Several fabrication shops we supply can't find enough welders for their spacers and frames. I want a robotic welding workstation with two positioners that we can build 40 times a year. The operator loads one station while the arm welds at the other, and both faces get welded in one clamping. The shops' own maintenance teams will look after it, so the arm is ours too, built round catalogue motors and gear units they can replace. No finished robot bought in.

Each station turns 500 kg, everything that holds the work included, centred up to 80 mm off the turning axis, at 120°/s. Give fixtures a 1,600 × 700 mm field, with the loading face 700 to 900 mm above the floor. The first jobs are 652 × 120 × 100 and 422 × 414 × 100 mm. The arm has six axes and carries 6 kg, torch included, centred 50 mm in front of an ISO 9409-1-50-4-M6 flange. Its wrist must reach 1.25 m from the swivel axis, at 225°/s on the main axes and 425°/s at the wrist, and the wire should come back within ±0.2 mm. Welding is 350 A at 60% duty from the customer's own source. The torch has to get cleaned without the operator.

Sites have three-phase 200 V, 6 bar air, spatter everywhere and concrete up to 10 mm out of level. The anchored part and everything that turns on the stations must fit in 3.2 × 3.2 m; controller and fence go outside that. The biggest piece rides on a lorry bed 2.5 m wide, and the cell stays under 2.5 t. Aim for a build cost of €60,000 without the power source. We have the usual machine and fabrication shop with printers and a paint booth, plus foundries, moulders, forges, gear cutters, grinders, heat treaters and board makers within reach.

## Design

**What the numbers ask for**

- A station must hold 500 × 9.81 × 0.08 = 392 N·m for as long as the operator or the arm needs.
- Welding current is 350 × √0.6 = 271 A rms. It returns through turning work, so it needs its own path round the bearings.
- The arm must reach over both stations from one place.

**Where the stations stand**

| Choice | Taken | Alternative at the brief's size | Why it loses |
|---|---|---|---|
| Stations | one on each side of the arm | both in line | two 1.6 m fields fill the 3.2 m before any headstock |
| | | both on a turntable | a ninth drive swings 1,000 kg plus headstocks, with motor cables and return current through its centre |
| Frame support | headstock and tailstock | headstock alone | 4.9 kN at 0.8 m puts 3.9 kN·m on the reducer's bearing; two supports take 2.45 kN each |
| Foundation | one H-shaped base | separate pillars | every site would have to realign three machines |
| Outer arm castings | aluminium | iron | each kilogram at the elbow adds 5.7 N·m at a shoulder that has nothing to spare when stretched |

The turning axes lie 900 mm from the arm's axis and 820 mm above the floor. The outermost clamp handle swings at 490 mm radius. That leaves 410 mm to the arm's axis, where the pedestal's foot needs 205.

**A base that keeps its alignment**

The decks are 10 mm plate on 8 mm skirts 120 mm high. Five pads carry the pedestal, risers and tail columns. They are faced in one clamping after welding, so the machines stand parallel. Each foot has a jack screw, and slots in its anchor angle allow 8 mm up and 12 mm down.

**Frames that turn over**

Each frame is 1,800 × 800 mm, with M10 threads every 100 mm. Drop plates hang it below the axis, so the work lies close to the axis. With the whole load at mid-span and the frame on edge, the two 80 × 100 × 4 rails see about 30 MPa and sag 0.9 mm over the 1.7 m between the cross rails, without counting the fixture plate.

A spur pair drives a hollow reducer. The pair's 0.2 mm of play at 88 mm radius shrinks 35 times in the reducer, to about 0.03 mm at the frame's edge; the reducer's own play adds to it and is to be measured.

The return current runs through the faceplate, a brass bore tube, a slip ring and a 44 mm brush. A 3 mm laminate cup insulates the reducer. Two sleeved dowels carry the peak torque: 1,225 / (2 × 0.063) = 9.7 kN each. The tail bearing is insulated too, and sits on a peel shim that brings it into line.

**Reach and drives of the arm**

The links are 160 mm out, 580 mm of upper arm, and 210 up by 640 along to the wrist: 160 + 580 + 674 = 1,414 mm. The furthest corner of the first jobs is 1.14 m from the swivel axis. With the flange looking down, that takes about 1.0 m of the 1.25 m between shoulder and wrist.

Loads below use estimated link masses.

| Axis | Needed | Rated / peak, N·m | Ratio |
|---|---|---|---|
| Station | 392 N·m | 490 / 1,225 | 151.7 |
| Swivel | about 55 kg·m² stretched; peak gives 12 rad/s² | 265 / 662 | 116.5 |
| Shoulder | (15×0.29 + 20×0.68 + 3×0.48 + 10×0.98 + 4×1.25 + 6×1.43) × 9.81 ≈ 420 N·m | 412 / 1,029 | 126 |
| Elbow | (20×0.1 + 10×0.4 + 4×0.67 + 6×0.85) × 9.81 ≈ 135 N·m | 240 / 612 | 126 |
| Roll | about 12 N·m | 28 / 85 | 66.7 |
| Bend | 6 × 9.81 × 0.177, plus the wrist ≈ 12 N·m | 14 / 39 | 66.7 |
| Twist | torch, about 2 N·m | 7 / 23 | 40 |

The shoulder and elbow motors run fastest: 37.5 × 126 = 4,725 rpm of their 5,000. The reducers' own bearings carry the links of the first five axes; the tool spindle has two of its own. The bend and twist motors sit about 290 and 365 mm behind the wrist and drive it by belts, which keeps their mass inboard and the wrist slim.

Soft steel pins in polyurethane sleeves stop the swivel and the shoulder's forward end. They bend in a runaway and are then changed. Buffers and a stop screw guard the shoulder's other end and both ends of the elbow.

**Materials and processes at 40 a year**

| Pieces | Material | Process and what it asks |
|---|---|---|
| Base, pedestal, frames | S235 | laser, brake, saw, weld; seats faced afterwards |
| Risers, tail columns, headstocks | cast iron | sand cast; draft, 3 mm stock on seats |
| Turret, arm base | ductile iron | sand cast; they take the blow of a stop |
| Upper arm, elbow, forearm, wrist | aluminium A356 | sand cast; open cores, milled seats |
| Spur gears | 16MnCr5 | turned, hobbed, case hardened, bores ground |
| Faceplates, tail shafts; tool spindle | C45; 42CrMo4 | turned; spindle seats ground |
| Bore tubes, slip rings | brass C360 | turned |
| Insulators, brush holders | phenolic laminate | turned, routed or milled |
| Hatches, flat covers | DC01 | laser |
| Cable clamps, two arm covers | PA12 | powder printed; no moulds |

The cost aim rules out dies and moulds, which 40 sets a year would have to pay for. It also favours flat laser-cut plate for the base. Motors, reducers, belts, bearings, toggle clamps, torch, cleaner, wire feeder and controller are bought.

**Getting cables through moving joints**

The harness and a separate 95 mm² welding cable hang in loops inside the pedestal and climb through the hollow swivel. They loop outside shoulder and elbow. The wrist's wires pass through the roll axis loose and greased: 190° over 285 mm is 667° a metre. Glands and clamps are split, so they open for a new harness; most of its plugs are fitted once it has been drawn through the hollow axes. The return cable stays inside each headstock.

**Assembly and service**

1. Weld, face, level and anchor the base.
2. Dowel on the pedestal, risers and columns.
3. Build the headstocks, hang the drop plates, peel the shims, lay in the frames and fit the fixtures.
4. Build the arm outward from its base and lay the cables.
5. Fit the torch, connect the controller and the cleaner, then zero the axes at their marks.

Shoulder and elbow are greased with motor and arm in place. Hatches open the base and the wrist motors' plugs.

**Check against the brief**

| Target | Verdict |
|---|---|
| 500 kg at 80 mm, 120°/s | met: 392 of 490 N·m, motor at 3,033 rpm |
| Fixture field | met: 1,800 × 800 mm frame for 1,600 × 700 |
| Loading height | met: 785 mm, within 700 to 900 |
| Loading while the arm welds | missed: the arm can reach both stations, one of them backward over its own shoulder. The controller's stop circuit can cut one station alone, so the frame being loaded stands still while the arm works on; its motor's brake then has to hold 392 / 151.7 = 2.6 N·m. Still to be worked out are a light curtain at each loading side, which must trip that cut and stop the arm too when it is at that station, a screen that opens for the arm, in the 205 mm between pedestal foot and turning frame where the arm's cable loops sweep too, and the angles at which safe limits must stop its swivel and its backward reach, overrun included. The model that follows has no curtains, screen or limits, and that holds up its release |
| First jobs, both faces | to be tested: a solid plate under the 652 mm job would ask for a second clamping, which would break the brief, and a plain window under the other would end 36 and 40 mm short of the flats and cover the rungs' lower joints. Both plates are therefore open to 7 mm past the inner faces of the outer flats, which stand on 7 mm ledges. A 24 mm nozzle clears the ledge by (46 − 25) / √2 − 12 = 2.8 mm when it leans 45° at the first job's middle flat, and by 7 × cos 30° + 15 × sin 30° − 12 = 1.6 mm when it leans 30° at the other's rungs. At the outer ends of the end rungs the opening stops 5 mm past the work, so there the nozzle must lean inward lengthwise too. Whether the arm gets the torch to every seam is to be tested |
| 6 kg at the flange | not shown: by estimate the shoulder needs about 390 of its 412 N·m with the wrist at 1.25 m, but 420 when fully stretched; the torch and bracket alone take about 60 N·m off. Links and cables must be weighed and the sum redone; 6 kg at full stretch needs a stronger shoulder motor and reducer, or a controller limit beyond 1.25 m |
| ISO flange | met: four M6 on a 50 mm circle, 31.5 mm recess, 6 mm pin hole |
| Replaceable drives | motors and reducers are bought and screwed in, but the twist axis's bought hypoid pair has a pressed-on crown and a mesh set by shims; a shop's team has still to try changing them |
| Wrist reach | met: 1,414 mm of 1,250 asked |
| Arm speeds | geared for 225°/s, and 425 to 629°/s at the wrist; not shown under load: 390 N·m at 225°/s takes 390 × 3.93 / 0.8 ≈ 1,900 W from the shoulder's 1,300 W motor, whose torque curve at 4,725 rpm must be checked |
| ±0.2 mm | to be tested |
| 350 A at 60% | 2.9 A/mm² in the feed; heating to be tested |
| Torch cleaning | to be tested: a 6 bar cleaner stands 597 mm from the swivel axis. Its air hose and signal cable come with it in a spatter-proof sleeve, are tied along post, outrigger and pedestal, and run on to the site's air and the controller; like the floor cables, they aren't drawn |
| 200 V supply | met: controller and motors are built for it |
| Spatter | not shown: gears and belts are covered, but printed covers and cable sleeves must be tried under it |
| Floor 10 mm out | met: the anchor slots take 8 + 12 = 20 mm |
| 3.2 × 3.2 m | met: about 2.87 × 2.8 m |
| Lorry bed | met: base 2,240 mm wide, bed 2,500 |
| Under 2.5 t | estimated 2.0 t; to be weighed |
| €60,000 | not costed: bought units, castings and labour must be priced before release; sand castings, laser-cut plate and printed covers serve it |

These points come with the layout, and the first two stay open:

- The welding cable bends tighter than the usual five diameters, so it is a wear part. It needs wider loops or a more flexible cable, and then a life test.
- The arm can hit the cleaner, and can reach past the 3.2 m square. The controller must bar those zones, which aren't set yet. Where people can stand, a fence beyond the torch's full reach keeps them out; where the operator loads, only the light curtains and safe limits still to be worked out can hold the arm back.
- The far corners of the fixture field lie 1.49 m out when it is level, beyond the wrist, so the frame has to tilt them closer.
- After a crash, buffers and pins are changed and the reducers checked.

design.py (build123d, millimetres) builds the pieces and their assembly, and ends with product, the parts list, where each made piece names the folder of its shop programs. Part 1 of 5:

FILE: design.py
"""Two-station arc welding cell: a six-axis arm between two turnover positioners on an H-shaped base."""
import math
from bisect import bisect
from collections import defaultdict, namedtuple
from contextlib import contextmanager
from functools import cache
from itertools import accumulate

from build123d import *


# ------------------------------------------------------------------ standards
PITCH = {3: 0.5, 4: 0.7, 5: 0.8, 6: 1, 8: 1.25, 10: 1.5, 12: 1.75, 16: 2, 20: 2.5}  # ISO 261
CLEAR = {3: 3.4, 4: 4.5, 5: 5.5, 6: 6.6, 8: 9, 10: 11, 12: 13.5, 16: 18}  # ISO 273
CAP_HEAD = {3: (5.5, 2.5), 4: (7, 3), 5: (8.5, 4), 6: (10, 5), 8: (13, 6), 10: (16, 8), 12: (18, 10), 16: (24, 14)}  # ISO 4762: head, key
BUTTON_HEAD = {4: (7.6, 2.2, 2.5), 5: (9.5, 2.75, 3), 6: (10.5, 3.3, 4)}  # ISO 7380: head, height, key
HEXAGON = {10: (16, 6.4, 8.4), 12: (18, 7.5, 10.8), 16: (24, 10, 14.8), 20: (30, 12.5, 18)}  # ISO 4017, 4032: flats, head, nut
WASHER = {6: (6.4, 12, 1.6), 8: (8.4, 16, 1.6), 10: (10.5, 20, 2), 16: (17, 30, 3)}  # ISO 7089
CONICAL_WASHER = (10.5, 23, 2.5, 2.9)  # DIN 6796 for M10: bore, outside, thickness, height under 10 kN
KEYS = {3: (3, 1.8, 1.4), 4: (4, 2.5, 1.8), 6: (6, 3.5, 2.8), 8: (7, 4, 3.3)}  # DIN 6885 by width: height, depth in the shaft, depth in the hub
DOWEL, TOOL_DOWEL, FIXTURE_DOWEL, DRIVE_DOWEL = 10, 6, 12, 16  # ISO 2338, in H7 holes
DOWEL_LENGTH = {DOWEL: 40, TOOL_DOWEL: 16, FIXTURE_DOWEL: 28, DRIVE_DOWEL: 40}
DIAMOND = {TOOL_DOWEL: (9, 1), DOWEL: (20, 2.5), DRIVE_DOWEL: (22, 3.5)}  # diamond dowels: length of the shank, width of the lands as in DIN 6321 C
DIAMOND_SHANK = {TOOL_DOWEL: 6.022, DOWEL: 10.025, DRIVE_DOWEL: 16.04}  # press fits in H7 holes
CORD, FACE_GROOVE = 2, (2.7, 1.5)  # of the O-rings; width and depth of a groove in a face
PLUG_THREAD, PORT_THREAD = 8, 10  # lengths
INSULATION, SLEEVE_HOLE = 3, {10: 13.5, 16: 20}  # between a turning frame and its bearings; holes for sleeved screws
SLEEVE_HEAD = {10: (23, 24.5), 16: (30, 32)}  # of their bushes: steel washer, laminate shoulder
BUFFER_WALL, BUFFER_GRIP = 5, 0.6  # of the polyurethane sleeves, which are stretched onto the stops
# A stop pin yields at 990 N m, which limits the force on the castings to 24 kN at axis 1 and 34 kN at axis 2.
STOP_PIN, PIN_SOCKET, PIN_RELIEF, PIN_PROUD, RELIEF_D = 24, 38, 26, 26, 46  # lengths: pressed in, free in a recess, standing out
BACK_BUFFER_D, BACK_BUFFER_H, BACK_BUFFER_STUD = 50, 25, (10, 28)  # stud buffer, type D: thread and length of its stud
BACK_PAD, BACK_PAD_SUNK = (20, 70, 6), 2  # polyurethane strip, bonded into a rebate
DRAIN = 8  # holes that drain a casting, and hold it on the mill
HORN_D, HORN_LENGTH = 8, 26
STOCK = 3  # machining stock on castings
SPOT_FACE, SPOT_RISE = {6: 13, 16: 27}, 0.5  # cast pads under screw heads: width by thread, and their height once milled
EDGE_BREAK = 0.4  # on the cut edges of large plates
DRAFT = 1  # degrees
LEAD_IN = 0.5  # chamfer on seats and spigots
PLAY = 0.04  # on the diameter of a pilot
TIGHT = 0.04  # on the diameter of a press fit
SNUG = 0.02  # on the diameter of a close pilot
BEARING_GRIP = {8: 0.006, 10: 0.007, 40: 0.012}  # k5 seats, by bore

# ------------------------------------------------------------------ sketches and features
CUT = Mode.SUBTRACT
CENTRE = ((0, 0),)
SKETCH_PLANE = {"X": Plane.YZ, "Y": Plane.XZ, "Z": Plane.XY}


def spot(axis, height, point=(0, 0)):
    """A sketch point at a height along an axis. Sketches are (y, z) for X, (x, z) for Y and (x, y) for Z."""
    u, v = point
    return Vector({"X": (height, u, v), "Y": (u, height, v), "Z": (u, v, height)}[axis[-1]])


def heading(way):
    return spot(way, -1 if way[0] == "-" else 1)


def facing(way, height, point=(0, 0)):
    """The place at a sketch point whose z looks along a way such as "-Y"."""
    return Plane(spot(way, height, point), SKETCH_PLANE[way[-1]].x_dir, heading(way)).location


def polar(radius, angle, centre=(0, 0)):
    return centre[0] + radius * math.cos(math.radians(angle)), centre[1] + radius * math.sin(math.radians(angle))


def ring(diameter, count, start=0.0, centre=(0, 0)):
    return [polar(diameter / 2, start + 360 * k / count, centre) for k in range(count)]


def grid(du, dv, centre=(0, 0)):
    return [(centre[0] + i * du / 2, centre[1] + j * dv / 2) for i in (-1, 1) for j in (-1, 1)]


def outline(*corners):
    """A sketch through corners (u, v) or (u, v, radius)."""
    with BuildSketch(mode=Mode.PRIVATE) as sketch:
        add(Face(Wire.make_polygon([c[:2] for c in corners])))
        for u, v, *radius in corners:
            if radius and radius[0]:
                fillet(sketch.vertices().sort_by_distance((u, v, 0))[0], radius[0])
    return sketch.face()


def oblong(u0, u1, v0, v1, radius=0):
    return outline((u0, v0, radius), (u1, v0, radius), (u1, v1, radius), (u0, v1, radius))


def centred(du, dv, radius=0, centre=(0, 0)):
    return oblong(centre[0] - du / 2, centre[0] + du / 2, centre[1] - dv / 2, centre[1] + dv / 2, radius)


def symmetric(*half):
    """A sketch from the corners of its right half, bottom to top."""
    return outline(*half, *[(-c[0], *c[1:]) for c in half[::-1]])


def wrap(*circles):
    """A sketch of arcs and tangents round circles (u, v, radius), anticlockwise; a negative radius is a hollow."""
    normals = [math.degrees(math.atan2(b[1] - a[1], b[0] - a[0]) - math.acos((a[2] - b[2]) / math.dist(a[:2], b[:2])))
               for a, b in zip(circles, circles[1:] + circles[:1])]
    edges = []
    for k, (a, b) in enumerate(zip(circles, circles[1:] + circles[:1])):
        if a[2]:
            turn = (normals[k] - normals[k - 1]) % math.copysign(360, a[2])
            edges.append(Edge.make_three_point_arc(*[polar(a[2], normals[k - 1] + turn * f, a) for f in (0, 0.5, 1)]))
        edges.append(Edge.make_line(polar(a[2], normals[k], a), polar(b[2], normals[k], b)))
    return Face(Wire(edges))


def inset(circles, wall):
    return [(u, v, radius - wall) for u, v, radius in circles]


def prism(sketch, axis, start, end, mode=Mode.ADD, blend=0, draft=0, both=False, at=Location()):
    """Extrudes a sketch along an axis; blend rounds the edges of its end, or of both ends."""
    way = spot(axis, math.copysign(1, end - start))
    face = Pos(spot(axis, start)) * SKETCH_PLANE[axis].location * sketch
    face = face if face.normal_at().dot(way) > 0 else -face
    solid = extrude(face, abs(end - start), taper=draft, mode=Mode.PRIVATE).solid()
    if blend:
        ends = solid.edges().group_by(Axis((0, 0, 0), way))
        solid = solid.fillet(blend, ends[-1] + ends[0] if both else ends[-1])
    add(at * solid, mode=mode)


def block(x0, x1, y0, y1, z0, z1, mode=Mode.ADD, blend=0, at=Location()):
    solid = Solid.make_box(x1 - x0, y1 - y0, z1 - z0, Plane((x0, y0, z0)))
    add(at * (solid.fillet(blend, solid.edges()) if blend else solid), mode=mode)


def boss(diameter, axis, start, end, points=CENTRE, mode=Mode.ADD, at=Location()):
    with Locations(*[at * facing(axis, (start + end) / 2, p) for p in points]):
        Cylinder(diameter / 2, abs(end - start), mode=mode)


def bore(diameter, axis, start, end, points=CENTRE, at=Location()):
    boss(diameter, axis, start, end, points, CUT, at)


def tap(size, axis, start, end, points=CENTRE, at=Location()):
    """Blind threads, drilled three pitches deeper."""
    bore(size, axis, start, end, points, at)
    bore(round(size - PITCH[size] + 0.01, 1), axis, start, end + math.copysign(3 * PITCH[size], end - start), points, at)


def revolved(profile, axis="Z", point=(0, 0), mode=Mode.ADD, at=Location()):
    """Revolves corners (radius, height) or (radius, height, blend) about an axis through a sketch point."""
    solid = revolve(Plane.XZ * outline(*profile), Axis.Z, mode=Mode.PRIVATE)
    add(at * facing(axis, 0, point) * solid, mode=mode)


def seat(diameter, axis, mouth, floor, point=(0, 0)):
    """A fitting bore with a lead-in at its mouth."""
    r, lead = diameter / 2, math.copysign(LEAD_IN, floor - mouth)
    revolved([(0, mouth), (r + LEAD_IN, mouth), (r, mouth + lead), (r, floor), (0, floor)], axis, point, CUT)


def chamfered(*profile):
    """An anticlockwise turning profile (radius, height) with a lead-in on every outside corner."""
    out = []
    for before, here, after in zip(profile[-1:] + profile, profile, profile[1:] + profile[:1]):
        a, b = Vector(before) - Vector(here), Vector(after) - Vector(here)
        if here[0] and a.cross(b).Z < 0 and abs(a.dot(b)) < 1e-6:
            out += [tuple(Vector(here) + side.normalized() * LEAD_IN)[:2] for side in (a, b)]
        else:
            out.append(here)
    return out


def bent(path, thickness, radius):
    """The edge view of a bent strip: the metal lies left of the path, radius is inside the bends."""
    points = [Vector(p) for p in path]
    ways = [(b - a).normalized() for a, b in zip(points, points[1:])]
    right, left = [], []
    for p, a, b in zip(points, ways[:1] + ways, ways + ways[-1:]):
        turn = a.cross(b).Z
        q = p + Vector(0, 0, 1).cross(a + b) * (thickness / (1 + a.dot(b)))
        right.append((p.X, p.Y, turn and radius + thickness * (turn > 0)))
        left.append((q.X, q.Y, turn and radius + thickness * (turn < 0)))
    return outline(*right, *left[::-1])


def tie_horn(place, way):
    """A finger on a cast post; a tie goes round it and the harness beside it."""
    add(Solid.make_cylinder(HORN_D / 2, HORN_LENGTH, Plane(place, z_dir=way)))


def zero_mark(axis, height, radius, angle, centre=(0, 0)):
    """A cast rib on a round. It faces its mate when the axis stands as drawn, which finds the motor's turn; the encoder gives the rest."""
    turn = Location((0, 0, 0), SKETCH_PLANE[axis].z_dir, angle)
    add(Pos(spot(axis, height, centre)) * turn * SKETCH_PLANE[axis].location * Solid.make_box(6, 4, 10, Plane((radius - 4, -2, -5))))


def hexagon(flats):
    return outline(*ring(flats / math.cos(math.pi / 6), 6))


def plate(sketch, thickness, *holes):
    """A flat piece on z = 0 with holes (diameter, points)."""
    with BuildPart() as flat:
        prism(sketch, "Z", 0, thickness)
        for diameter, points in holes:
            bore(diameter, "Z", 0, thickness, points)
    return flat.part


def rims(blank, ends=(0, -1)):
    """The outlines and windows of a blank's lowest (0) and highest (-1) face."""
    faces = [blank.faces().filter_by(Plane.XY).sort_by(Axis.Z)[end] for end in ends]
    return [wire for face in faces for wire in (face.outer_wire(), *face.inner_wires()) if wire.edges().filter_by(GeomType.LINE)]


def dressed(blank, ends=(0, -1)):
    """A blank with its cut edges broken."""
    with BuildPart() as piece:
        add(blank)
        chamfer([edge for wire in rims(piece.part, ends) for edge in wire.edges()], EDGE_BREAK)
    return piece.part


Tube = namedtuple("Tube", "w h wall r")


def tube(section, length):
    """A length of EN 10219 hollow section, standing on z = 0."""
    with BuildPart() as cut:
        with BuildSketch():
            RectangleRounded(section.w, section.h, section.r)
            RectangleRounded(section.w - 2 * section.wall, section.h - 2 * section.wall, section.r - section.wall, mode=CUT)
        extrude(amount=length)
    return cut.part


def section(x, y0, y1, z0, z1, fullness):
    """A superellipse across X: fullness 2 is an ellipse, 6 nearly square."""
    shaped = lambda v: math.copysign(abs(v) ** (2 / fullness), v)
    fine = [Vector(x, (y0 + y1 + (y1 - y0) * shaped(c)) / 2, (z0 + z1 + (z1 - z0) * shaped(s)) / 2) for c, s in ring(2, 720, 180)]
    run = [0, *accumulate((b - a).length for a, b in zip(fine, fine[1:] + fine[:1]))]
    marks = [(bisect(run, s := run[-1] * k / 24) - 1, s) for k in range(24)]
    points = [fine[i] + (fine[i + 1] - fine[i]) * ((s - run[i]) / (run[i + 1] - run[i])) for i, s in marks]
    return Wire([Edge.make_spline(points, periodic=True, parameters=list(range(25)))])


def lofted(rows, wall=0, mode=Mode.ADD):
    """A smooth body through rows (x, y0, y1, z0, z1, fullness), or the room inside its wall."""
    add(Solid.make_loft([section(x, y0 + wall, y1 - wall, z0 + wall, z1 - wall, n) for x, y0, y1, z0, z1, n in rows]), mode=mode)


# ------------------------------------------------------------------ standard parts
def make_cap_screw(size, length):
    head, key = CAP_HEAD[size]
    with BuildPart() as screw:
        boss(size, "Z", -length, 0)
        boss(head, "Z", 0, size)
        prism(hexagon(key), "Z", 0.45 * size, size, CUT)
    return screw.part


def make_button_screw(size, length):
    head, height, key = BUTTON_HEAD[size]
    with BuildPart() as screw:
        revolved([(0, -length), (size / 2, -length), (size / 2, 0), (head / 2, 0), (head / 2, 0.3 * height), (0.22 * head, height), (0, height)])
        prism(hexagon(key), "Z", 0.4 * height, height, CUT)
    return screw.part


def make_bolt(size, length):
    with BuildPart() as bolt:
        boss(size, "Z", -length, 0)
        prism(hexagon(HEXAGON[size][0]), "Z", 0, HEXAGON[size][1])
    return bolt.part


def make_set_screw(size, length):
    with BuildPart() as screw:
        boss(size, "Z", -length, 0)
        prism(hexagon(size / 2), "Z", -2, 0, CUT)
    return screw.part


def make_nut(size):
    return plate(hexagon(HEXAGON[size][0]), HEXAGON[size][2], (size, CENTRE))


def make_ring(inside, outside, width):
    """A bearing ring, washer, spring or dowel."""
    with BuildPart() as part:
        boss(outside, "Z", 0, width)
        if inside:
            bore(inside, "Z", 0, width)
    return part.part


def make_diamond_dowel(size):
    """Its round shank is pressed in. The head bears on two lands that look along y, so its hole may lie 0.08 or more off its place along x."""
    (shank, land), length, r = DIAMOND[size], DOWEL_LENGTH[size], (size - PLAY) / 2
    edge, tight = math.sqrt(r ** 2 - land ** 2 / 4), DIAMOND_SHANK[size] / 2
    with BuildPart() as dowel:
        revolved([(0, 0), (tight - LEAD_IN, 0), (tight, LEAD_IN), (tight, shank), (r, shank), (r, length - 3 * LEAD_IN), (r - LEAD_IN, length), (0, length)])
        for i, j in grid(2, 2):  # four flats, 30 degrees off the line through the lands
            block(0, size, -size, size, shank, length, CUT, at=Pos(i * land / 2, j * edge) * Rot(0, 0, j * (90 - 60 * i)))
    return dowel.part


def make_insulating_bush(size, outside, length):
    """With the steel washer that is bonded to its shoulder."""
    top = INSULATION + WASHER[size][2]
    with BuildPart() as bush:
        boss(SLEEVE_HEAD[size][0], "Z", 0, top)
        boss(SLEEVE_HEAD[size][1], "Z", 0, INSULATION)
        boss(outside, "Z", -length, 0)
        chamfer(bush.edges().sort_by(Axis.Z)[0], LEAD_IN)
        bore(size + 0.3, "Z", -length, top)
    return bush.part


def make_conical_washer():
    inside, outside, thickness, height = CONICAL_WASHER
    return make_turned([(inside / 2, height - thickness), (outside / 2 - 1, 0), (outside / 2, 0), (outside / 2, thickness), (inside / 2 + 1, height), (inside / 2, height)])


def make_o_ring(inside):
    with BuildPart() as cord:
        Torus((inside + CORD) / 2, CORD / 2)
    return cord.part


def face_groove(inside, height):
    """From a height upward. The O-ring is stretched a little onto the inner wall, so that it stays in while the unit is fitted."""
    width, depth = FACE_GROOVE
    r0 = inside / 2 + 0.1
    r1 = r0 + width
    revolved([(r0, height), (r1, height), (r1, height + depth), (r0, height + depth)], mode=CUT)


# Grease nipple M6, DIN 71412 A
GREASE_NIPPLE_D = 6  # thread, major diameter
GREASE_NIPPLE_DEEP = 5.5  # length of the thread
GREASE_NIPPLE_AF = 7  # hexagon, across flats
GREASE_NIPPLE_BODY = 3  # height of the hexagon
GREASE_NIPPLE_ANGLE = 0  # the head's lean from the thread's axis
GREASE_NIPPLE_Z = 3  # height at which the head's axis leaves the thread's
GREASE_NIPPLE_OUT = 0  # along the head's axis to its foot
GREASE_NIPPLE_HEAD = 6.5  # diameter of the head's bead, which the coupler grips


def make_grease_nipple_nipple():
    lean = math.radians(GREASE_NIPPLE_ANGLE)
    along = (math.sin(lean), 0, math.cos(lean))
    with BuildPart() as nipple:
        Cylinder(GREASE_NIPPLE_D / 2, GREASE_NIPPLE_DEEP, align=(Align.CENTER, Align.CENTER, Align.MAX))
        chamfer(nipple.edges().group_by(Axis.Z)[0], 0.6)
        with BuildSketch():
            RegularPolygon(GREASE_NIPPLE_AF / 2, 6, major_radius=False, rotation=30)  # a flat faces +x
        extrude(amount=GREASE_NIPPLE_BODY)
        with BuildSketch(Plane(origin=(0, 0, GREASE_NIPPLE_Z), x_dir=(along[2], 0, -along[0]), z_dir=(0, -1, 0))):  # half the head
            f = GREASE_NIPPLE_OUT
            Polygon((0, 0), (3, 0), (3, f), (2.45, f + 1.4), (2.45, f + 2.8), (GREASE_NIPPLE_HEAD / 2, f + 3.8), (GREASE_NIPPLE_HEAD / 2, f + 4.9), (1.6, f + 7.5), (0, f + 7.5), align=None)
        revolve(axis=Axis((0, 0, GREASE_NIPPLE_Z), along))
        with Locations(Plane(origin=(0, 0, GREASE_NIPPLE_Z), x_dir=(along[2], 0, -along[0]), z_dir=along).offset(GREASE_NIPPLE_OUT + 7.5)):
            Cylinder(1, 1, mode=Mode.SUBTRACT)
            with Locations((0, 0, -0.9)):
                Sphere(0.9)  # the ball that closes it
        with Locations((0, 0, -GREASE_NIPPLE_DEEP)):
            Cylinder(1.25, GREASE_NIPPLE_DEEP + GREASE_NIPPLE_Z, align=(Align.CENTER, Align.CENTER, Align.MIN), mode=Mode.SUBTRACT)
    return nipple.part


def make_drain_plug():
    with BuildPart() as plug:
        boss(10, "Z", -PLUG_THREAD, 0)
        boss(15, "Z", 0, 4)
        prism(hexagon(5), "Z", -1, 4, CUT)
    return plug.part


Port = namedtuple("Port", "place size depth")  # a tapped way into a gear room


def drill_ports(ports):
    for port in ports:
        bore(port.size, "Z", -PORT_THREAD, 0, at=port.place)
        bore(port.size - PITCH[port.size], "Z", -port.depth, 0, at=port.place)


PIN_LENGTH, PIN_R = PIN_SOCKET + PIN_RELIEF + PIN_PROUD, (STOP_PIN + TIGHT) / 2
STOP_PIN_PROFILE = [(0, 0), (PIN_R - 1, 0), (PIN_R, 3), (PIN_R, PIN_LENGTH - 1), (PIN_R - 1, PIN_LENGTH), (0, PIN_LENGTH)]


def make_stop_pin():
    with BuildPart() as pin:
        revolved(STOP_PIN_PROFILE)
        tap(10, "Z", PIN_LENGTH, PIN_LENGTH - 12)
    return pin.part


def make_back_buffer():
    size, length = BACK_BUFFER_STUD
    with BuildPart() as buffer:
        revolved([(0, 0), (BACK_BUFFER_D / 2, 0), (BACK_BUFFER_D / 2, BACK_BUFFER_H, 2), (0, BACK_BUFFER_H)])
        boss(size, "Z", -length, 0)
    return buffer.part


def make_back_pad():
    return plate(centred(*BACK_PAD[:2]), BACK_PAD[2])


def make_bearing_ring(size, outer):
    inside, outside, width = size
    race = inside + 0.32 * (outside - inside)
    return make_ring(race + 0.1, outside, width) if outer else make_ring(inside, race, width)


def make_seal(shaft, outside, width):
    """DIN 3760 lip seal."""
    r, big = shaft / 2, outside / 2
    with BuildPart() as seal:
        revolved([(r + 1.5, width), (r, 2), (r, 1), (r + 2.5, 1), (r + 3, width - 2), (big - 2, width - 2), (big - 2, 0), (big, 0), (big, width)])
    return seal.part


# ------------------------------------------------------------------ servo motors
# The flange lies on z = 0, the shaft points up, the sockets look along +x.
Servo = namedtuple("Servo", "watts torque amps side pilot pcd screw flange length shaft reach key grams")
STATION_SERVO = Servo(1600, 5.09, 9, 130, 110, 145, 8, 12, 140, 22, 40, 8, 7500)
SWIVEL_SERVO = Servo(1000, 3.18, 6, 100, 95, 115, 8, 10, 125, 19, 40, 6, 4600)
SHOULDER_SERVO = Servo(1300, 4.14, 7.5, 100, 95, 115, 8, 10, 140, 19, 40, 6, 5600)
ELBOW_SERVO = Servo(750, 2.39, 4, 80, 70, 90, 5, 8, 120, 19, 35, 6, 3100)
ROLL_SERVO = Servo(200, 0.64, 1.5, 60, 50, 70, 4, 7, 95, 11, 31, 4, 1300)
WRIST_SERVO = Servo(100, 0.32, 1.1, 40, 30, 46, 3, 6, 95, 8, 25, 3, 650)
SERVO_PILOT = 3  # height of the pilot
SHAFT_TAP = 16  # DIN 332 M6 centre hole of the larger shafts
SOCKET_RISE = 3  # of a socket's mouth over the motor's side
BRAKE_AT, ENCODER_AT = 0.62, 0.82  # where they begin, as parts of the motor's length
POWER_SOCKET_AT, SIGNAL_SOCKET_AT = 0.5, 0.9


def servo_holes(servo, centre=(0, 0), turn=0):
    return ring(servo.pcd, 4, 45 + turn, centre)


def servo_section(servo):
    """The square frame, its corners taken off for the flange screws."""
    half = servo.side / 2
    flat = (servo.pcd - CAP_HEAD[servo.screw][0] - 1.5) / math.sqrt(2) - half
    return symmetric((flat, -half), (half, -flat), (half, flat), (flat, half))


def key_top(servo):
    """From the shaft's axis to the back of its DIN 6885 key."""
    height, sunk, _ = KEYS[servo.key]
    return servo.shaft / 2 + height - sunk


def keyway_floor(servo):
    """From the axis to the floor of a hub's DIN 6885 keyway."""
    return servo.shaft / 2 + KEYS[servo.key][2]


def keyed_bore(servo, start, end):
    bore(servo.shaft, "Z", start, end)
    block(0, keyway_floor(servo), -servo.key / 2, servo.key / 2, start, end, CUT)


def make_servo_stator(servo):
    with BuildPart() as stator:
        prism(centred(servo.side, servo.side, 0.06 * servo.side), "Z", -servo.flange, 0)
        prism(servo_section(servo), "Z", -BRAKE_AT * servo.length, -servo.flange)
        boss(servo.pilot - PLAY, "Z", 0, SERVO_PILOT)
        prism(centred(10 + servo.side / 10, 8 + servo.side / 10, 2, (0, -POWER_SOCKET_AT * servo.length)), "X", 0, servo.side / 2 + SOCKET_RISE)
        bore(0.5 * servo.side + 1, "Z", -BRAKE_AT * servo.length + 4, -servo.flange)
        bore(servo.shaft + 0.1, "Z", -servo.length, SERVO_PILOT)
        bore(CLEAR[servo.screw], "Z", -servo.flange, 0, servo_holes(servo))
    return stator.part


def make_servo_rotor(servo):
    with BuildPart() as rotor:
        boss(servo.shaft, "Z", -ENCODER_AT * servo.length - 6, servo.reach)
        chamfer(rotor.edges().sort_by(Axis.Z)[-1], LEAD_IN)
        boss(0.5 * servo.side, "Z", -BRAKE_AT * servo.length + 4.2, -servo.flange - 0.2)  # magnets
        boss(0.6 * servo.side, "Z", -BRAKE_AT * servo.length - 4, -BRAKE_AT * servo.length - 0.3)  # brake disc
        boss(0.5 * servo.side, "Z", -ENCODER_AT * servo.length - 6, -ENCODER_AT * servo.length - 4)  # code disc
        block(0, key_top(servo), -servo.key / 2, servo.key / 2, 8, servo.reach - 2)
        if servo.shaft >= 19:
            bore(6, "Z", servo.reach - SHAFT_TAP, servo.reach)
    return rotor.part


def make_servo_brake(servo):
    with BuildPart() as brake:
        prism(servo_section(servo), "Z", -BRAKE_AT * servo.length, -ENCODER_AT * servo.length, blend=1.5)
        bore(0.6 * servo.side + 2, "Z", -BRAKE_AT * servo.length - 4.3, 0)
        bore(servo.shaft + 1, "Z", -servo.length, 0)
    return brake.part


def make_servo_encoder(servo):
    with BuildPart() as encoder:
        boss(0.85 * servo.side, "Z", -servo.length, -ENCODER_AT * servo.length)
        fillet(encoder.edges().sort_by(Axis.Z)[0], 3)
        prism(centred(18, 11, 2, (0, -SIGNAL_SOCKET_AT * servo.length)), "X", 0, servo.side / 2 + SOCKET_RISE)
        bore(0.5 * servo.side + 3, "Z", -ENCODER_AT * servo.length - 8, 0)
    return encoder.part


# ------------------------------------------------------------------ reducers
# The case flange seats on z = 0 with its pilot below; the output face looks up and runs on the unit's own bearing and seal.
Bolts = namedtuple("Bolts", "pcd count size")
Reducer = namedtuple("Reducer", "ratio od flange case_bolts body depth out_z out_d out_bolts bore in_d in_z in_bolts grams")
STATION_REDUCER = Reducer(35, 222, 20, Bolts(202, 8, 10), 180, 24, 44, 156, Bolts(126, 8, 10), 66, 92, -26, Bolts(82, 4, 5), (8400, 4400, 1800))
SWIVEL_REDUCER = Reducer(36.57, 181, 18, Bolts(162, 8, 8), 140, 20, 38, 120, Bolts(98, 8, 8), 44, 70, -23, Bolts(60, 4, 5), (5000, 2350, 1150))
SHOULDER_REDUCER = Reducer(126, 159, 14, Bolts(145, 16, 6), 118, 25, 40, 104, Bolts(70, 9, 10), 19, 32, -42, None, (3700, 2200, 400))
ELBOW_REDUCER = Reducer(126, 133, 14, Bolts(122, 16, 5), 104, 22, 40, 90, Bolts(66, 9, 8), 19, 32, -57, None, (2100, 1300, 400))
ROLL_REDUCER = Reducer(50, 147, 10, Bolts(132, 8, 5), 115, 32.5, 25, 96, Bolts(72, 6, 5), 36, 52, -40, Bolts(44, 4, 3), (2840, 800, 460))
BEND_REDUCER = Reducer(50, 90, 7, Bolts(81, 8, 3), 70, 2, 19, 62, Bolts(50, 6, 4), 19, 36, 32, Bolts(28, 4, 3), (250, 210, 160))
CASE_SHORT = 5  # the output stands so far out of the case
PILOT_DEPTH = 3  # and so deep in the link that it carries
INPUT_SPIGOT = 3  # centres the gear or pulley on a tapped input: so long, and so much larger than the bore
CASE_RINGS, OUTPUT_RING = {SHOULDER_REDUCER: 125, ELBOW_REDUCER: 108}, 42  # bores of the O-rings under the case flange and in the output face
DRIVE_DOWELS, DRIVE_DOWEL_SUNK = ring(STATION_REDUCER.out_bolts.pcd, 2), 19
SLEEVE_GAP, DRAW_WEB = 10, 10  # a keyed input: its gap to the motor, and the web that a bolt draws onto the shaft


def holes_of(bolts, centre=(0, 0), turn=0):
    return ring(bolts.pcd, bolts.count, 180 / bolts.count + turn, centre)


def draw_bolt_seat(unit, servo):
    return unit.in_z - SLEEVE_GAP + servo.reach + DRAW_WEB


def make_reducer_case(unit):
    with BuildPart() as case:
        boss(unit.body - (PLAY if unit.body < 150 else 2 * PLAY), "Z", -unit.depth, unit.out_z - CASE_SHORT)
        chamfer(case.edges().filter_by(GeomType.CIRCLE), LEAD_IN)
        boss(unit.od, "Z", 0, unit.flange)
        bore(unit.out_d + 0.2, "Z", 2, unit.out_z)
        bore(unit.in_d + 0.2, "Z", -unit.depth, 2)
        bore(CLEAR[unit.case_bolts.size], "Z", 0, unit.flange, holes_of(unit.case_bolts))
        if unit in CASE_RINGS:
            face_groove(CASE_RINGS[unit], 0)
    return case.part


def make_reducer_output(unit):
    with BuildPart() as output:
        boss(unit.out_d - PLAY, "Z", 2.2, unit.out_z)
        chamfer(output.edges().filter_by(GeomType.CIRCLE), LEAD_IN)
        bore(unit.in_d + 0.9, "Z", 0, unit.out_z)
        bore(unit.out_bolts.size, "Z", unit.out_z - 2 * unit.out_bolts.size, unit.out_z, holes_of(unit.out_bolts))
        if unit in CASE_RINGS:
            face_groove(OUTPUT_RING, unit.out_z - FACE_GROOVE[1])
        if unit is STATION_REDUCER:
            bore(DRIVE_DOWEL, "Z", unit.out_z - DRIVE_DOWEL_SUNK, unit.out_z, DRIVE_DOWELS)
    return output.part


def make_reducer_input(unit, servo=None):
    """The input sleeve: keyed for a motor's shaft, or tapped for a gear or pulley."""
    start, end = (unit.in_z, unit.out_z - CASE_SHORT) if unit.in_z < 0 else (-unit.depth + 0.5, unit.in_z)
    with BuildPart() as sleeve:
        boss(unit.in_d, "Z", start, end)
        if servo:
            keyed_bore(servo, start, draw_bolt_seat(unit, servo) - DRAW_WEB)
            bore(CLEAR[6], "Z", start, end)
            bore(14, "Z", draw_bolt_seat(unit, servo), end)
        else:
            boss(unit.bore + INPUT_SPIGOT - SNUG, "Z", unit.in_z - INPUT_SPIGOT, unit.in_z + INPUT_SPIGOT)
            bore(unit.bore, "Z", start - INPUT_SPIGOT, end + INPUT_SPIGOT)
            bore(unit.in_bolts.size, "Z", unit.in_z - 2.5 * unit.in_bolts.size, unit.in_z + 2.5 * unit.in_bolts.size, holes_of(unit.in_bolts))
    return sleeve.part


# ------------------------------------------------------------------ spur stages
MODULE, BACKLASH = 1.5, 0.1
PINION_TEETH, STATION_TEETH, SWIVEL_TEETH = 27, 117, 86
GEAR_WIDTH, GEAR_SINK = 18, 6
PINION_HUB, PINION_LENGTH, PINION_GAP = 12, 32, 6  # the gap is to the motor's flange
SET_SCREW = 6  # length, and the wall of the hubs that take one
STATION_CENTRES = MODULE * (PINION_TEETH + STATION_TEETH) / 2
SWIVEL_CENTRES = MODULE * (PINION_TEETH + SWIVEL_TEETH) / 2


def tip_radius(teeth):
    return MODULE * (teeth / 2 + 1)


def cut_teeth(teeth, start, end, turn=0):
    """The gaps of 20 degree involute teeth; one tooth lies turn degrees from +x."""
    pitch, pressure = MODULE * teeth / 2, math.radians(20)
    base, root, tip = pitch * math.cos(pressure), pitch - 1.25 * MODULE, tip_radius(teeth) + 0.2
    involute = lambda a: math.tan(a) - a
    half = lambda r: math.degrees((math.pi * MODULE / 2 + BACKLASH) / (2 * pitch) - involute(pressure) + involute(math.acos(min(base / r, 1))))
    low = max(base, root)
    flanks = [[polar(r, side * half(r)) for r in (root, low, (low + tip) / 2, tip)] for side in (-1, 1)]
    edges = [Edge.make_three_point_arc(*f[1:]) for f in flanks] + [Edge.make_line(flanks[0][k], flanks[1][k]) for k in (0, 3)]
    edges += [Edge.make_line(*f[:2]) for f in flanks if low > root]
    gap = Solid.extrude(Pos(0, 0, start) * Face(Wire(edges)), (0, 0, end - start))
    with PolarLocations(0, teeth, turn + 180 / teeth):
        add(gap, mode=CUT)


def centre_gear_profile(unit, teeth):
    r = (unit.bore + INPUT_SPIGOT) / 2
    return chamfered((r, 0), (tip_radius(teeth), 0), (tip_radius(teeth), GEAR_WIDTH), (r, GEAR_WIDTH))


def make_centre_gear(unit, teeth):
    with BuildPart() as gear:
        revolved(centre_gear_profile(unit, teeth))
        bore(CLEAR[5], "Z", 0, GEAR_WIDTH, holes_of(unit.in_bolts))
        bore(9.5, "Z", GEAR_WIDTH - GEAR_SINK, GEAR_WIDTH, holes_of(unit.in_bolts))
        cut_teeth(teeth, 0, GEAR_WIDTH)
    return gear.part


def pinion_profile(servo):
    r, hub, tip = servo.shaft / 2, servo.shaft / 2 + SET_SCREW, tip_radius(PINION_TEETH)
    return chamfered((r, 0), (hub, 0), (hub, PINION_HUB), (tip, PINION_HUB), (tip, PINION_LENGTH), (r, PINION_LENGTH))


def make_pinion(servo, turn):
    """The teeth are clocked to the keyway, which lies turn degrees from the line of centres."""
    with BuildPart() as pinion:
        revolved(pinion_profile(servo))
        keyed_bore(servo, 0, PINION_LENGTH)
        bore(5, "X", -servo.shaft, 0, [(0, PINION_HUB / 2)])
        cut_teeth(PINION_TEETH, PINION_HUB, PINION_LENGTH, -turn)
    return pinion.part


# ------------------------------------------------------------------ HTD belt stages
Belt = namedtuple("Belt", "pitch teeth small large")
ROLL_BELT, BEND_BELT, TWIST_BELT = Belt(5, 84, 27, 36), Belt(3, 238, 36, 48), Belt(3, 280, 24, 48)
BELT_WIDTH, PULLEY_WIDTH, PULLEY_RIM, PULLEY_HUB = 9, 12, 1, 6


def pitch_radius(belt, teeth):
    return belt.pitch * teeth / (2 * math.pi)


def belt_centres(belt):
    """Centre distance, and the slope of the runs in radians."""
    r1, r2 = pitch_radius(belt, belt.small), pitch_radius(belt, belt.large)
    slope = 0
    for _ in range(8):
        centres = (belt.pitch * belt.teeth - r1 * (math.pi - 2 * slope) - r2 * (math.pi + 2 * slope)) / (2 * math.cos(slope))
        slope = math.asin((r2 - r1) / centres)
    return centres, slope


def make_belt(belt):
    """The large pulley lies at the origin, the small one on +x."""
    (centres, slope), p = belt_centres(belt), belt.pitch
    wheels = [(0, 0, pitch_radius(belt, belt.large)), (centres, 0, pitch_radius(belt, belt.small))]
    land, half = wheels[0][2] - 0.12 * p, BELT_WIDTH / 2
    teeth = [((k + u) * p, land - depth * p) for k in range(3, int(centres / p) - 2) for u, depth in ((-0.34, 0), (-0.2, 0.38), (0.2, 0.38), (0.34, 0))]
    rack = [(teeth[0][0], land + 0.1 * p), *teeth, (teeth[-1][0], land + 0.1 * p)]
    with BuildPart() as band:
        prism(wrap(*inset(wheels, -0.26 * p)), "Z", -half, half)
        prism(wrap(*inset(wheels, 0.12 * p)), "Z", -half, half, CUT)
        for side in (-1, 1):
            prism(outline(*[(u, side * v) for u, v in rack]), "Z", -half, half, at=Rot(0, 0, -side * math.degrees(slope)))
    return band.part


def toothed_wheel(belt, teeth):
    """A flanged pulley, its belt plane on z = 0."""
    p, half = belt.pitch, PULLEY_WIDTH / 2
    r = pitch_radius(belt, teeth) - 0.12 * p
    steps = ((r, -0.34), (r - 0.42 * p, -0.22), (r - 0.42 * p, 0.22), (r, 0.34))
    prism(outline(*[polar(radius, (k + part) * 360 / teeth) for k in range(teeth) for radius, part in steps]), "Z", PULLEY_RIM - half, half - PULLEY_RIM)
    for side in (-1, 1):
        boss(2 * r + 4, "Z", side * (half - PULLEY_RIM), side * half)


def make_hub_pulley(belt, teeth, servo):
    """Bored and keyed for a shaft like the motor's."""
    top, shaft = PULLEY_WIDTH / 2 + PULLEY_HUB, servo.shaft
    with BuildPart() as pulley:
        toothed_wheel(belt, teeth)
        boss(shaft + 2 * SET_SCREW, "Z", 0, top)
        keyed_bore(servo, -top, top)
        bore(3, "X", -shaft - SET_SCREW, 0, [(0, top - PULLEY_HUB / 2)])
    return pulley.part


def make_input_pulley(belt, unit, neck):
    """Screwed to a reducer's input, which lies neck below the lower rim."""
    low = -PULLEY_WIDTH / 2 - neck
    with BuildPart() as pulley:
        toothed_wheel(belt, belt.large)
        boss(unit.in_d, "Z", low, 0)
        bore(unit.bore, "Z", low, PULLEY_WIDTH)
        bore(unit.bore + INPUT_SPIGOT, "Z", low, low + INPUT_SPIGOT + 0.5)
        bore(CLEAR[unit.in_bolts.size], "Z", low, PULLEY_WIDTH, holes_of(unit.in_bolts))
    return pulley.part


# ------------------------------------------------------------------ base
BASE_X, BASE_Y, BASE_CORNER = 1320, 1112, 72  # half sizes
BEAM_IN = 985  # inner side of an end beam
BEAM_W, BEAM_X = BASE_X - BEAM_IN, (BASE_X + BEAM_IN) / 2
WAIST_X, WAIST_Y, FLARE_Y = 590, 410, 690
FLARE_ANGLE = math.degrees(math.atan2(FLARE_Y - WAIST_Y, BEAM_IN - WAIST_X))
SKIRT_Z, SKIRT_H, SKIRT_T = 20, 120, 8  # plate thicknesses
DECK_Z, DECK_T, PAD_T, COVER_T = SKIRT_Z + SKIRT_H, 10, 20, 2
DECK_TOP, PAD_TOP = DECK_Z + DECK_T, DECK_Z + PAD_T
STATION_Y, AXIS_Z = 900, 820
END_RIBS, CROSS_RIBS = (-FLARE_Y + 10, 0, FLARE_Y - 10), (-190, 220)  # the outer end ribs carry the waist skirts on through the end beams
HATCHES = {"Long hatch": (175, 365, [(8, -450), (8, 450)]), "Short hatch": (175, 115, [(8, -112), (8, 112)]),
           "Wide hatch": (330, 400, [(-645, 0), (645, 0)]), "Narrow hatch": (470, 110, grid(1420, 630))}
HATCH_LAP, CENTRE_HATCHES = 20, ("Wide hatch", "Narrow hatch")
DECK_SEAM = 2  # between the halves of an end deck, over the middle rib
CENTRE_LINE = (88, 5, 0.5)  # start, width and depth of the groove by which a station is set out
PAD_HATCH, PAD_HATCH_AT, PAD_HATCH_SCREWS = (38, 260), (66, 0), [(0, -118), (0, 118)]  # over a way for the fixture's lines, beside each tail column
CORNER_HATCH, CORNER_HATCH_AT = [(0, 0, 16), (-125, 0, 16), (0, 95, 16)], (930, 480)
SPLICE, SPLICE_AT = (120, 90, 10), (1012, 272)
SKIRT_PAD_H, SKIRT_PAD_T, SIDE_PAD_L, END_PAD_L, FISH_PLATE_L = 104, 8, 110, 190, 185
FISH_PLATES, SIDE_PADS, WAIST_PADS = (-FLARE_Y, -220, 220, FLARE_Y), (-435, 435), (-295, 295)
PAD_HOLE_EDGE, PAD_HOLE_RISE = 27.5, 28
FRAME_EARTH = facing("-X", -BASE_X - SKIRT_PAD_T, (SIDE_PADS[1] + SIDE_PAD_L / 2 - PAD_HOLE_EDGE, SKIRT_Z + SKIRT_H / 2 + PAD_HOLE_RISE))
ANCHOR_END, ANCHOR_MID, ANCHOR_WAIST, JACK_BESIDE = 960, -55, 510, 100
ANCHOR_OUT, ANCHOR_DEPTH, ANGLE_W, ANGLE_T = 85, 110, 80, 8
ANGLE_BOLTS = [(-20, 105), (20, 105)]
LUG_Z, LUG_T, JACK_OUT, FLOOR_PAD_T, DIMPLE = 50, 25, 70, 12, 3
ARM_X, ARM_Z = 15, 815
PEDESTAL_PAD, PEDESTAL_BOLTS = 480, grid(350, 350)
CABLE_WAYS = POST_WAY, PEDESTAL_WAY, LOOP_WAY = 64, 200, 226  # under risers and columns, under the pedestal and under the arm
RISER_X, COLUMN_X = -1112, 1114
LIFTING_EYES = [(110, -155), (110, 155)]  # threads for the eye bolts of transport
RISER_BOLTS, COLUMN_BOLTS = grid(200, 384, (-15, 0)), grid(104, 350, (-6, 0))
PEDESTAL_DOWELS, RISER_DOWELS, COLUMN_DOWELS = ([(x, -y), (x, y)] for x, y in ((0, 175), (-15, 192), (-6, 175)))


def angle_holes(*places):
    return [(place + u, v - SKIRT_Z) for place in places for u, v in ANGLE_BOLTS]


def hatch_screws(kind, centre=(0, 0)):
    return grid(HATCHES[kind][0] - HATCH_LAP, HATCHES[kind][1] - HATCH_LAP, centre)


def cut_hatches(kind):
    width, length, centres = HATCHES[kind]
    for centre in centres:
        prism(centred(width - 2 * HATCH_LAP, length - 2 * HATCH_LAP, 15, centre), "Z", 0, DECK_T, CUT)
        bore(6, "Z", 0, DECK_T, hatch_screws(kind, centre))


def corner_hatch_screws():
    return [(i * (CORNER_HATCH_AT[0] + u), j * (CORNER_HATCH_AT[1] + v)) for i, j in grid(2, 2) for u, v, _ in CORNER_HATCH[1:]]


def centre_deck_blank():
    with BuildPart() as deck:
        prism(symmetric((WAIST_X, -WAIST_Y, 64), (BEAM_IN, -FLARE_Y), (BEAM_IN, FLARE_Y), (WAIST_X, WAIST_Y, 64)), "Z", 0, DECK_T)
        for kind in CENTRE_HATCHES:
            cut_hatches(kind)
        bore(64, "Z", 0, DECK_T, grid(2 * (CORNER_HATCH_AT[0] - 32), 2 * (CORNER_HATCH_AT[1] + 32)))
        bore(6, "Z", 0, DECK_T, corner_hatch_screws())
        prism(centred(400, 400, 20, (ARM_X, 0)), "Z", 0, DECK_T, CUT)
    return deck.part


def make_centre_deck():
    return dressed(centre_deck_blank())


def end_deck_blank():
    with BuildPart() as deck:
        prism(oblong(-BEAM_W / 2, BEAM_W / 2, DECK_SEAM / 2, FLARE_Y), "Z", 0, DECK_T)
        cut_hatches("Long hatch")
        cut_hatches("Short hatch")
    return deck.part


def make_end_deck():
    return dressed(end_deck_blank())


def make_hatch(kind):
    return plate(centred(*HATCHES[kind][:2], 12), COVER_T, (CLEAR[6], hatch_screws(kind)))


def make_corner_hatch():
    return plate(wrap(*CORNER_HATCH[::-1]), COVER_T, (CLEAR[6], [c[:2] for c in CORNER_HATCH[1:]]))


def make_pad_hatch():
    return plate(centred(*PAD_HATCH, 12), COVER_T, (CLEAR[6], PAD_HATCH_SCREWS))


def make_beam_pad(bolts, dowels, centre, eyes=(), side=1):
    """The top of an end beam's tip; its origin lies under the turning axis."""
    near, far = side * (FLARE_Y - STATION_Y), side * (BASE_Y - STATION_Y)
    return plate(symmetric((BEAM_W / 2, near), (BEAM_W / 2, far, BASE_CORNER)), PAD_T, (16, [*bolts, *eyes]), (DOWEL, dowels), (POST_WAY, centre))


def on_column_pad(points):
    return [(COLUMN_X + u - BEAM_X, v) for u, v in points]


def on_riser_pad(points):
    return [(-RISER_X - u - BEAM_X, v) for u, v in points]


def plain_column_pad(side):
    with BuildPart() as pad:
        add(make_beam_pad(*map(on_column_pad, (COLUMN_BOLTS, COLUMN_DOWELS, CENTRE)), LIFTING_EYES, side))
        prism(centred(PAD_HATCH[0] - 12, PAD_HATCH[1] - 60, 10, PAD_HATCH_AT), "Z", 0, PAD_T, CUT)
        bore(6, "Z", 0, PAD_T, PAD_HATCH_SCREWS, Pos(*PAD_HATCH_AT))
    return pad.part


def make_column_pad(side):
    start, width, depth = CENTRE_LINE
    with BuildPart() as pad:
        add(dressed(plain_column_pad(side), [-1]))
        prism(wrap((start, 0, width / 2), (BEAM_W, 0, width / 2)), "Z", PAD_T - depth, PAD_T, CUT)
    return pad.part


def riser_pad_blank():
    return make_beam_pad(*map(on_riser_pad, (RISER_BOLTS, RISER_DOWELS, CENTRE)))


def make_riser_pad():
    return dressed(riser_pad_blank(), [-1])


def end_skirt_blank():
    half, length = BEAM_W / 2, BASE_Y - FLARE_Y
    with BuildPart() as skirt:
        prism(bent([(half, 0), (half, length), (-half, length), (-half, 0)], SKIRT_T, BASE_CORNER - SKIRT_T), "Z", 0, SKIRT_H)
        bore(8, "X", -half, half, angle_holes(ANCHOR_END - FLARE_Y))
    return skirt.part


def make_end_skirt():
    return dressed(end_skirt_blank(), [0])


def waist_skirt_blank():
    """The web of the centre beam; its mitred ends lie flat on the inner skirts."""
    slope = math.radians(FLARE_ANGLE)
    x = BEAM_IN + SKIRT_T
    y = -(x - WAIST_X) * math.tan(slope)
    with BuildPart() as skirt:
        prism(bent([(-x, y), (-WAIST_X, 0), (WAIST_X, 0), (x, y)], SKIRT_T, BASE_CORNER - SKIRT_T), "Z", 0, SKIRT_H)
        block(-BEAM_IN, BEAM_IN, -FLARE_Y, FLARE_Y, 0, SKIRT_H, Mode.INTERSECT)
        bore(8, "Y", 0, SKIRT_T, angle_holes(-ANCHOR_WAIST, ANCHOR_WAIST))
    return skirt.part


def make_waist_skirt():
    return dressed(waist_skirt_blank(), [0])


def make_web(length, *holes):
    """An upright plate of the base, drawn lying; the large holes are cable ways."""
    return plate(oblong(-length / 2, length / 2, 0, SKIRT_H), SKIRT_T, *holes)


def outer_skirt_blank():
    return make_web(2 * FLARE_Y, (8, angle_holes(ANCHOR_MID)))


def make_outer_skirt():
    return dressed(outer_skirt_blank())


def inner_skirt_blank():
    return make_web(2 * FLARE_Y, (70, [(u, SKIRT_H / 2) for u in (-500, -120, 120, 500)]))


def make_inner_skirt():
    return dressed(inner_skirt_blank())


def make_end_rib():
    return make_web(BEAM_W - 2 * SKIRT_T, (70, [(0, SKIRT_H / 2)]))


def cross_rib_blank():
    return make_web(2 * (WAIST_Y - SKIRT_T), (70, [(u, SKIRT_H / 2) for u in (-120, 120)]))


def make_cross_rib():
    return dressed(cross_rib_blank())


def make_skirt_pad(length, tapped=True):
    """Welded on a skirt; the threads take guards and lifting lugs."""
    return plate(centred(length, SKIRT_PAD_H, 4), SKIRT_PAD_T, *[(10, grid(length - 2 * PAD_HOLE_EDGE, 2 * PAD_HOLE_RISE))] * tapped)


def make_splice_plate():
    return plate(centred(*SPLICE[:2], 10), SPLICE[2])


def pedestal_pad_blank():
    return plate(centred(PEDESTAL_PAD, PEDESTAL_PAD, 20), PAD_T, (16, PEDESTAL_BOLTS), (DOWEL, PEDESTAL_DOWELS), (PEDESTAL_WAY, CENTRE))


def make_pedestal_pad():
    return dressed(pedestal_pad_blank(), [-1])


def make_jack_lug():
    return plate(outline((0, -45), (105, -45, 12), (105, 45, 12), (0, 45)), LUG_T, (20, [(JACK_OUT, 0)]))


def make_floor_pad():
    with BuildPart() as pad:
        prism(centred(90, 90, 8), "Z", 0, FLOOR_PAD_T)
        bore(21, "Z", FLOOR_PAD_T - DIMPLE, FLOOR_PAD_T)
    return pad.part


def make_anchor_angle():
    with BuildPart() as angle:
        prism(bent([(0, 132), (0, 0), (115, 0)], ANGLE_T, 10), "Y", -ANGLE_W / 2, ANGLE_W / 2)
        for u, v in ANGLE_BOLTS:
            prism(wrap((u, v - 12, CLEAR[8] / 2), (u, v + 8, CLEAR[8] / 2)), "X", 0, ANGLE_T, CUT)
        bore(CLEAR[12], "Z", 0, ANGLE_T, [(ANCHOR_OUT, 0)])
    return angle.part


def make_floor_anchor():
    with BuildPart() as anchor:
        revolved([(0, -ANCHOR_DEPTH), (10, -ANCHOR_DEPTH), (10, 22 - ANCHOR_DEPTH), (6, 26 - ANCHOR_DEPTH), (6, 55), (0, 55)])
    return anchor.part

# ------------------------------------------------------------------ pedestal and outrigger
PEDESTAL_TUBE, OUTRIGGER_TUBE = Tube(250, 250, 10, 20), Tube(60, 60, 4, 8)
PEDESTAL_Z, PEDESTAL_T = DECK_TOP + PAD_T, 20
PEDESTAL_LENGTH = ARM_Z - PEDESTAL_Z - 2 * PEDESTAL_T
ARM_FOOT, ARM_BOLTS, ARM_DOWELS = 340, grid(290, 290), [(-105, -152), (105, 152)]
CLEANER_X, CLEANER_Z, CLEANER_FOOT, CLEANER_SEAT_T, CLEANER_BOLTS = 612, 740, (134, 220), 15, grid(100, 190)
OUTRIGGER_TOP = 555
OUTRIGGER_X = ARM_X + PEDESTAL_TUBE.w / 2
OUTRIGGER_LENGTH = CLEANER_X + OUTRIGGER_TUBE.w / 2 + 8 - OUTRIGGER_X
POST_LENGTH = CLEANER_Z - CLEANER_SEAT_T - OUTRIGGER_TOP
GUSSET_T = 10


def pedestal_foot_blank():
    return plate(centred(410, 410, 20), PEDESTAL_T, (CLEAR[16], PEDESTAL_BOLTS), (DOWEL, PEDESTAL_DOWELS), (PEDESTAL_WAY, CENTRE))


def make_pedestal_foot():
    return dressed(pedestal_foot_blank(), [-1])


def pedestal_top_blank():
    """The loop of the arm's harness hangs through its middle."""
    return plate(centred(ARM_FOOT, ARM_FOOT, 12), PEDESTAL_T, (16, ARM_BOLTS), (DOWEL, ARM_DOWELS), (LOOP_WAY, CENTRE))


def make_pedestal_top():
    return dressed(pedestal_top_blank())


def make_cleaner_seat():
    return plate(centred(*CLEANER_FOOT, 10), CLEANER_SEAT_T, (8, CLEANER_BOLTS), (30, CENTRE))


def make_gusset():
    return plate(outline((12, 0), (105, 0), (105, 10), (10, 68), (0, 68), (0, 12)), GUSSET_T)


def make_brace():
    return plate(outline((-95, 0), (-225, 0), (0, 150), (0, 62)), GUSSET_T)


def make_torch_cleaner():
    """The torch cleaning station as sold: column, reamer housing, valve block and tray for wire ends."""
    with BuildPart() as body:
        prism(centred(*CLEANER_FOOT, 10), "Z", 0, 12)
        prism(oblong(-44, 40, -70, 65, 4), "Z", 12, 572)
        block(38, 100, -50, 85, 245, 480, blend=6)  # reamer housing
        block(-125, -42, -55, 55, 50, 165, blend=5)  # valve block
        block(-118, -42, -45, 45, 160, 245, blend=5)
        block(-92, -80, -56, -52, 75, 130, CUT)
        prism(outline((-20, 135), (95, 135), (250, 160), (250, 185), (-20, 185)), "X", 38, 118)  # tray
        prism(outline((-16, 139), (95, 139), (246, 164), (246, 186), (-16, 186)), "X", 44, 114, CUT)
        boss(34, "Z", 200, 246, [(70, 10)])  # air motor
        boss(18, "Y", -80, -70, [(-18, 88), (16, 88)])  # air inlet and signal socket
        block(-6, 4, -71, -67, 190, 240, CUT)
        bore(CLEAR[8], "Z", 0, 12, CLEANER_BOLTS)
        block(42, 98, -40, 75, 479, 490)  # the reamer stands between a V-block and the jaw of the clamp cylinder
        prism(outline((48, 32), (58, 32), (70, 44), (82, 32), (92, 32), (92, 65), (48, 65)), "Z", 490, 555)
        block(50, 90, -36, -12, 486, 550, blend=3)
        boss(15, "Z", 490, 545, [(70, 15)])
        block(68, 72, 5, 25, 515, 545, CUT)
        revolved([(0, 425), (26, 425, 6), (26, 495, 8), (14, 505), (14, 520), (22, 520), (22, 540, 3), (0, 540)], "Z", (-6, -99))  # anti-spatter bottle
        block(-38, 26, -112, -68, 445, 460)
        block(-40, 36, -112, -64, 255, 305, blend=4)  # wire cutter
        boss(36, "Y", -140, -110, [(0, 278)])
        boss(32, "X", -95, -38, [(-91, 277)])
        boss(22, "Z", 303, 350, [(4, -90)])
        bore(6, "Z", 330, 350, [(4, -90)])
    return body.part


# ------------------------------------------------------------------ cabinet on its stand
STAND_TUBE = Tube(50, 50, 3, 6)
STAND_AT, STAND_SIZE, STAND_H = (-2200, 462), (700, 805), 215
CABINET_SIZE, CABINET_AT, CABINET_WHEEL = (548, 360, 535), (0, 222), 50
CABINET_TRACK, CABINET_AXLES, TRACK_T = 250, 468, 3


def stand_deck_blank():
    return plate(centred(STAND_SIZE[0] - 70, STAND_SIZE[1] - 70, 5), TRACK_T)


def make_stand_deck():
    return dressed(stand_deck_blank(), [-1])


def make_wheel_track():
    with BuildPart() as track:
        prism(bent([(-20, 20), (-20, 0), (20, 0), (20, 20)], TRACK_T, 3), "X", 40 - STAND_SIZE[0] / 2, STAND_SIZE[0] / 2 - 40)
    return track.part


def make_wheel_stop():
    return plate(oblong(-13, 13, 0, 27), 10)


def make_cabinet():
    (x, y), low = (s / 2 for s in CABINET_SIZE[:2]), 30
    top = low + CABINET_SIZE[2]
    with BuildPart() as cabinet:
        block(-x, x, -y, y, low, top, blend=6)
        block(x - 5, x + 22, -140, -45, 380, 465, blend=5)  # breaker cover
        block(x - 5, x + 28, -150, -35, 325, 358, blend=4)  # cable clamp
        for side in (-1, 1):
            boss(CABINET_WHEEL, "Y", side * CABINET_TRACK / 2 - 12, side * CABINET_TRACK / 2 + 12, [(u, CABINET_WHEEL / 2) for u in (-CABINET_AXLES / 2, CABINET_AXLES / 2)])
            with Locations(facing("Y", side * (y - 22), (side * (x - 22), top + 14))):
                Torus(15, 4)  # lifting eye
        for k in range(8):
            block(-x, 3 - x, -120, 120, 120 + 30 * k, 132 + 30 * k, CUT)  # louvres
    return cabinet.part


# ------------------------------------------------------------------ risers and tail columns
RISER_H, RISER_SIZE, FOOT_T, FLARE = 245, (238, 296), 24, 26
COLUMN_H, COLUMN_SIZE, COLUMN_HEAD = 570, (134, 228), (140, 330, 25)
FACE_X = 987  # faceplate and tail flange
HEAD_DROP = AXIS_Z - PAD_TOP - RISER_H
HEAD_BOLTS, HEAD_DOWELS = grid(180, 246, (-131, 0)), [(-150, -110), (-150, 110)]
PILLOW_X, PILLOW_H, PILLOW_FOOT, PILLOW_BOLTS = 1088, 57.2, 21, [(0, -79.5), (0, 79.5)]  # UCP210
SHIM_T = 2  # what is left of a pack twice as thick, peeled until the tail lies on the headstock's axis
SADDLE_W, SADDLE_T, SADDLE_BOLTS = 96, AXIS_Z - PILLOW_H - INSULATION - SHIM_T - PAD_TOP - COLUMN_H, grid(46, 266)
TAIL_COVER, TAIL_COVER_X, TAIL_COVER_T = (132, 320, 203), 1175, 1.5
TAIL_COVER_SCREWS, COVER_STRIP_T = [(-32, 16), (32, 16)], 6


def flared_foot(width, length):
    """The blend between a column and its foot, on the two sides that carry the bolts."""
    half = length / 2 - 3
    prism(symmetric((half + FLARE + 1, FOOT_T - 5), (half + FLARE + 1, FOOT_T), (half, FOOT_T, FLARE), (half, FOOT_T + FLARE + 1)), "X", 8 - width / 2, width / 2 - 8)


@cache
def riser_casting():
    width, length = RISER_SIZE
    with BuildPart() as riser:
        prism(oblong(-165, 127, -210, 210, 30), "Z", -STOCK, FOOT_T, blend=4, draft=DRAFT)
        prism(centred(width, length, 16), "Z", FOOT_T - 5, RISER_H + STOCK, draft=DRAFT / 2)
        flared_foot(width, length)
        prism(centred(width - 28, length - 40, 20), "Z", -STOCK, RISER_H - 32, CUT, blend=12, draft=DRAFT)
        bore(130, "Z", 0, RISER_H + STOCK)
        for side in (-1, 1):  # sunk panels
            prism(centred(175, 135, 14, (0, 155)), "Y", side * (length / 2 + 2), side * (length / 2 - 5), CUT, draft=15)
            prism(centred(140, 98, 10, (0, 155)), "Y", side * (length / 2 - 4), side * (length / 2 - 9), CUT, draft=15)
    return riser.part


def make_riser():
    with BuildPart() as riser:
        add(riser_casting())
        block(-200, 200, -250, 250, 0, RISER_H, Mode.INTERSECT)
        bore(CLEAR[16], "Z", 0, FOOT_T, RISER_BOLTS)
        bore(DOWEL, "Z", 0, FOOT_T, RISER_DOWELS)
        bore(DOWEL, "Z", RISER_H - 33, RISER_H, [(u - FACE_X - RISER_X, v) for u, v in HEAD_DOWELS])
        tap(16, "Z", RISER_H, RISER_H - 24, [(u - FACE_X - RISER_X, v) for u, v in HEAD_BOLTS])
    return riser.part


@cache
def tail_column_casting():
    width, length = COLUMN_SIZE
    with BuildPart() as column:
        prism(oblong(-100, 82, -196, 196, 34), "Z", -STOCK, FOOT_T, blend=4, draft=DRAFT)
        prism(centred(width, length, 14), "Z", FOOT_T - 5, COLUMN_H - 5, draft=DRAFT / 4)
        flared_foot(width, length)
        prism(centred(*COLUMN_HEAD[:2], 12, (-8, 0)), "Z", COLUMN_H + STOCK, COLUMN_H - COLUMN_HEAD[2], blend=5)
        prism(centred(width - 30, length - 26, 14), "Z", -STOCK, COLUMN_H + STOCK, CUT, draft=DRAFT / 4)
        for side in (-1, 1):  # sunk panels
            prism(centred(160, 110, 12, (0, 190)), "X", side * (width / 2 + 2), side * (width / 2 - 4), CUT, draft=15)
            prism(centred(126, 76, 8, (0, 190)), "X", side * (width / 2 - 3), side * (width / 2 - 7), CUT, draft=15)
    return column.part


def make_tail_column():
    with BuildPart() as column:
        add(tail_column_casting())
        block(-200, 200, -250, 250, 0, COLUMN_H, Mode.INTERSECT)
        bore(CLEAR[16], "Z", 0, FOOT_T, COLUMN_BOLTS)
        bore(DOWEL, "Z", 0, FOOT_T, COLUMN_DOWELS)
        bore(12, "Z", COLUMN_H - COLUMN_HEAD[2], COLUMN_H, [(u + PILLOW_X - COLUMN_X, v) for u, v in SADDLE_BOLTS])
    return column.part


def make_tail_saddle():
    half = TAIL_COVER[1] / 2 - TAIL_COVER_T
    with BuildPart() as saddle:
        prism(centred(SADDLE_W, 2 * half, 4), "Z", 0, SADDLE_T)
        bore(CLEAR[12], "Z", 0, SADDLE_T, SADDLE_BOLTS)
        bore(16, "Z", 0, SADDLE_T, PILLOW_BOLTS)
        for side in (-1, 1):
            tap(6, "Y", side * half, side * (half - 11), TAIL_COVER_SCREWS)
    return saddle.part


def make_shim(thickness):
    return plate(centred(60, 206, 18), thickness, (CLEAR[16], PILLOW_BOLTS))
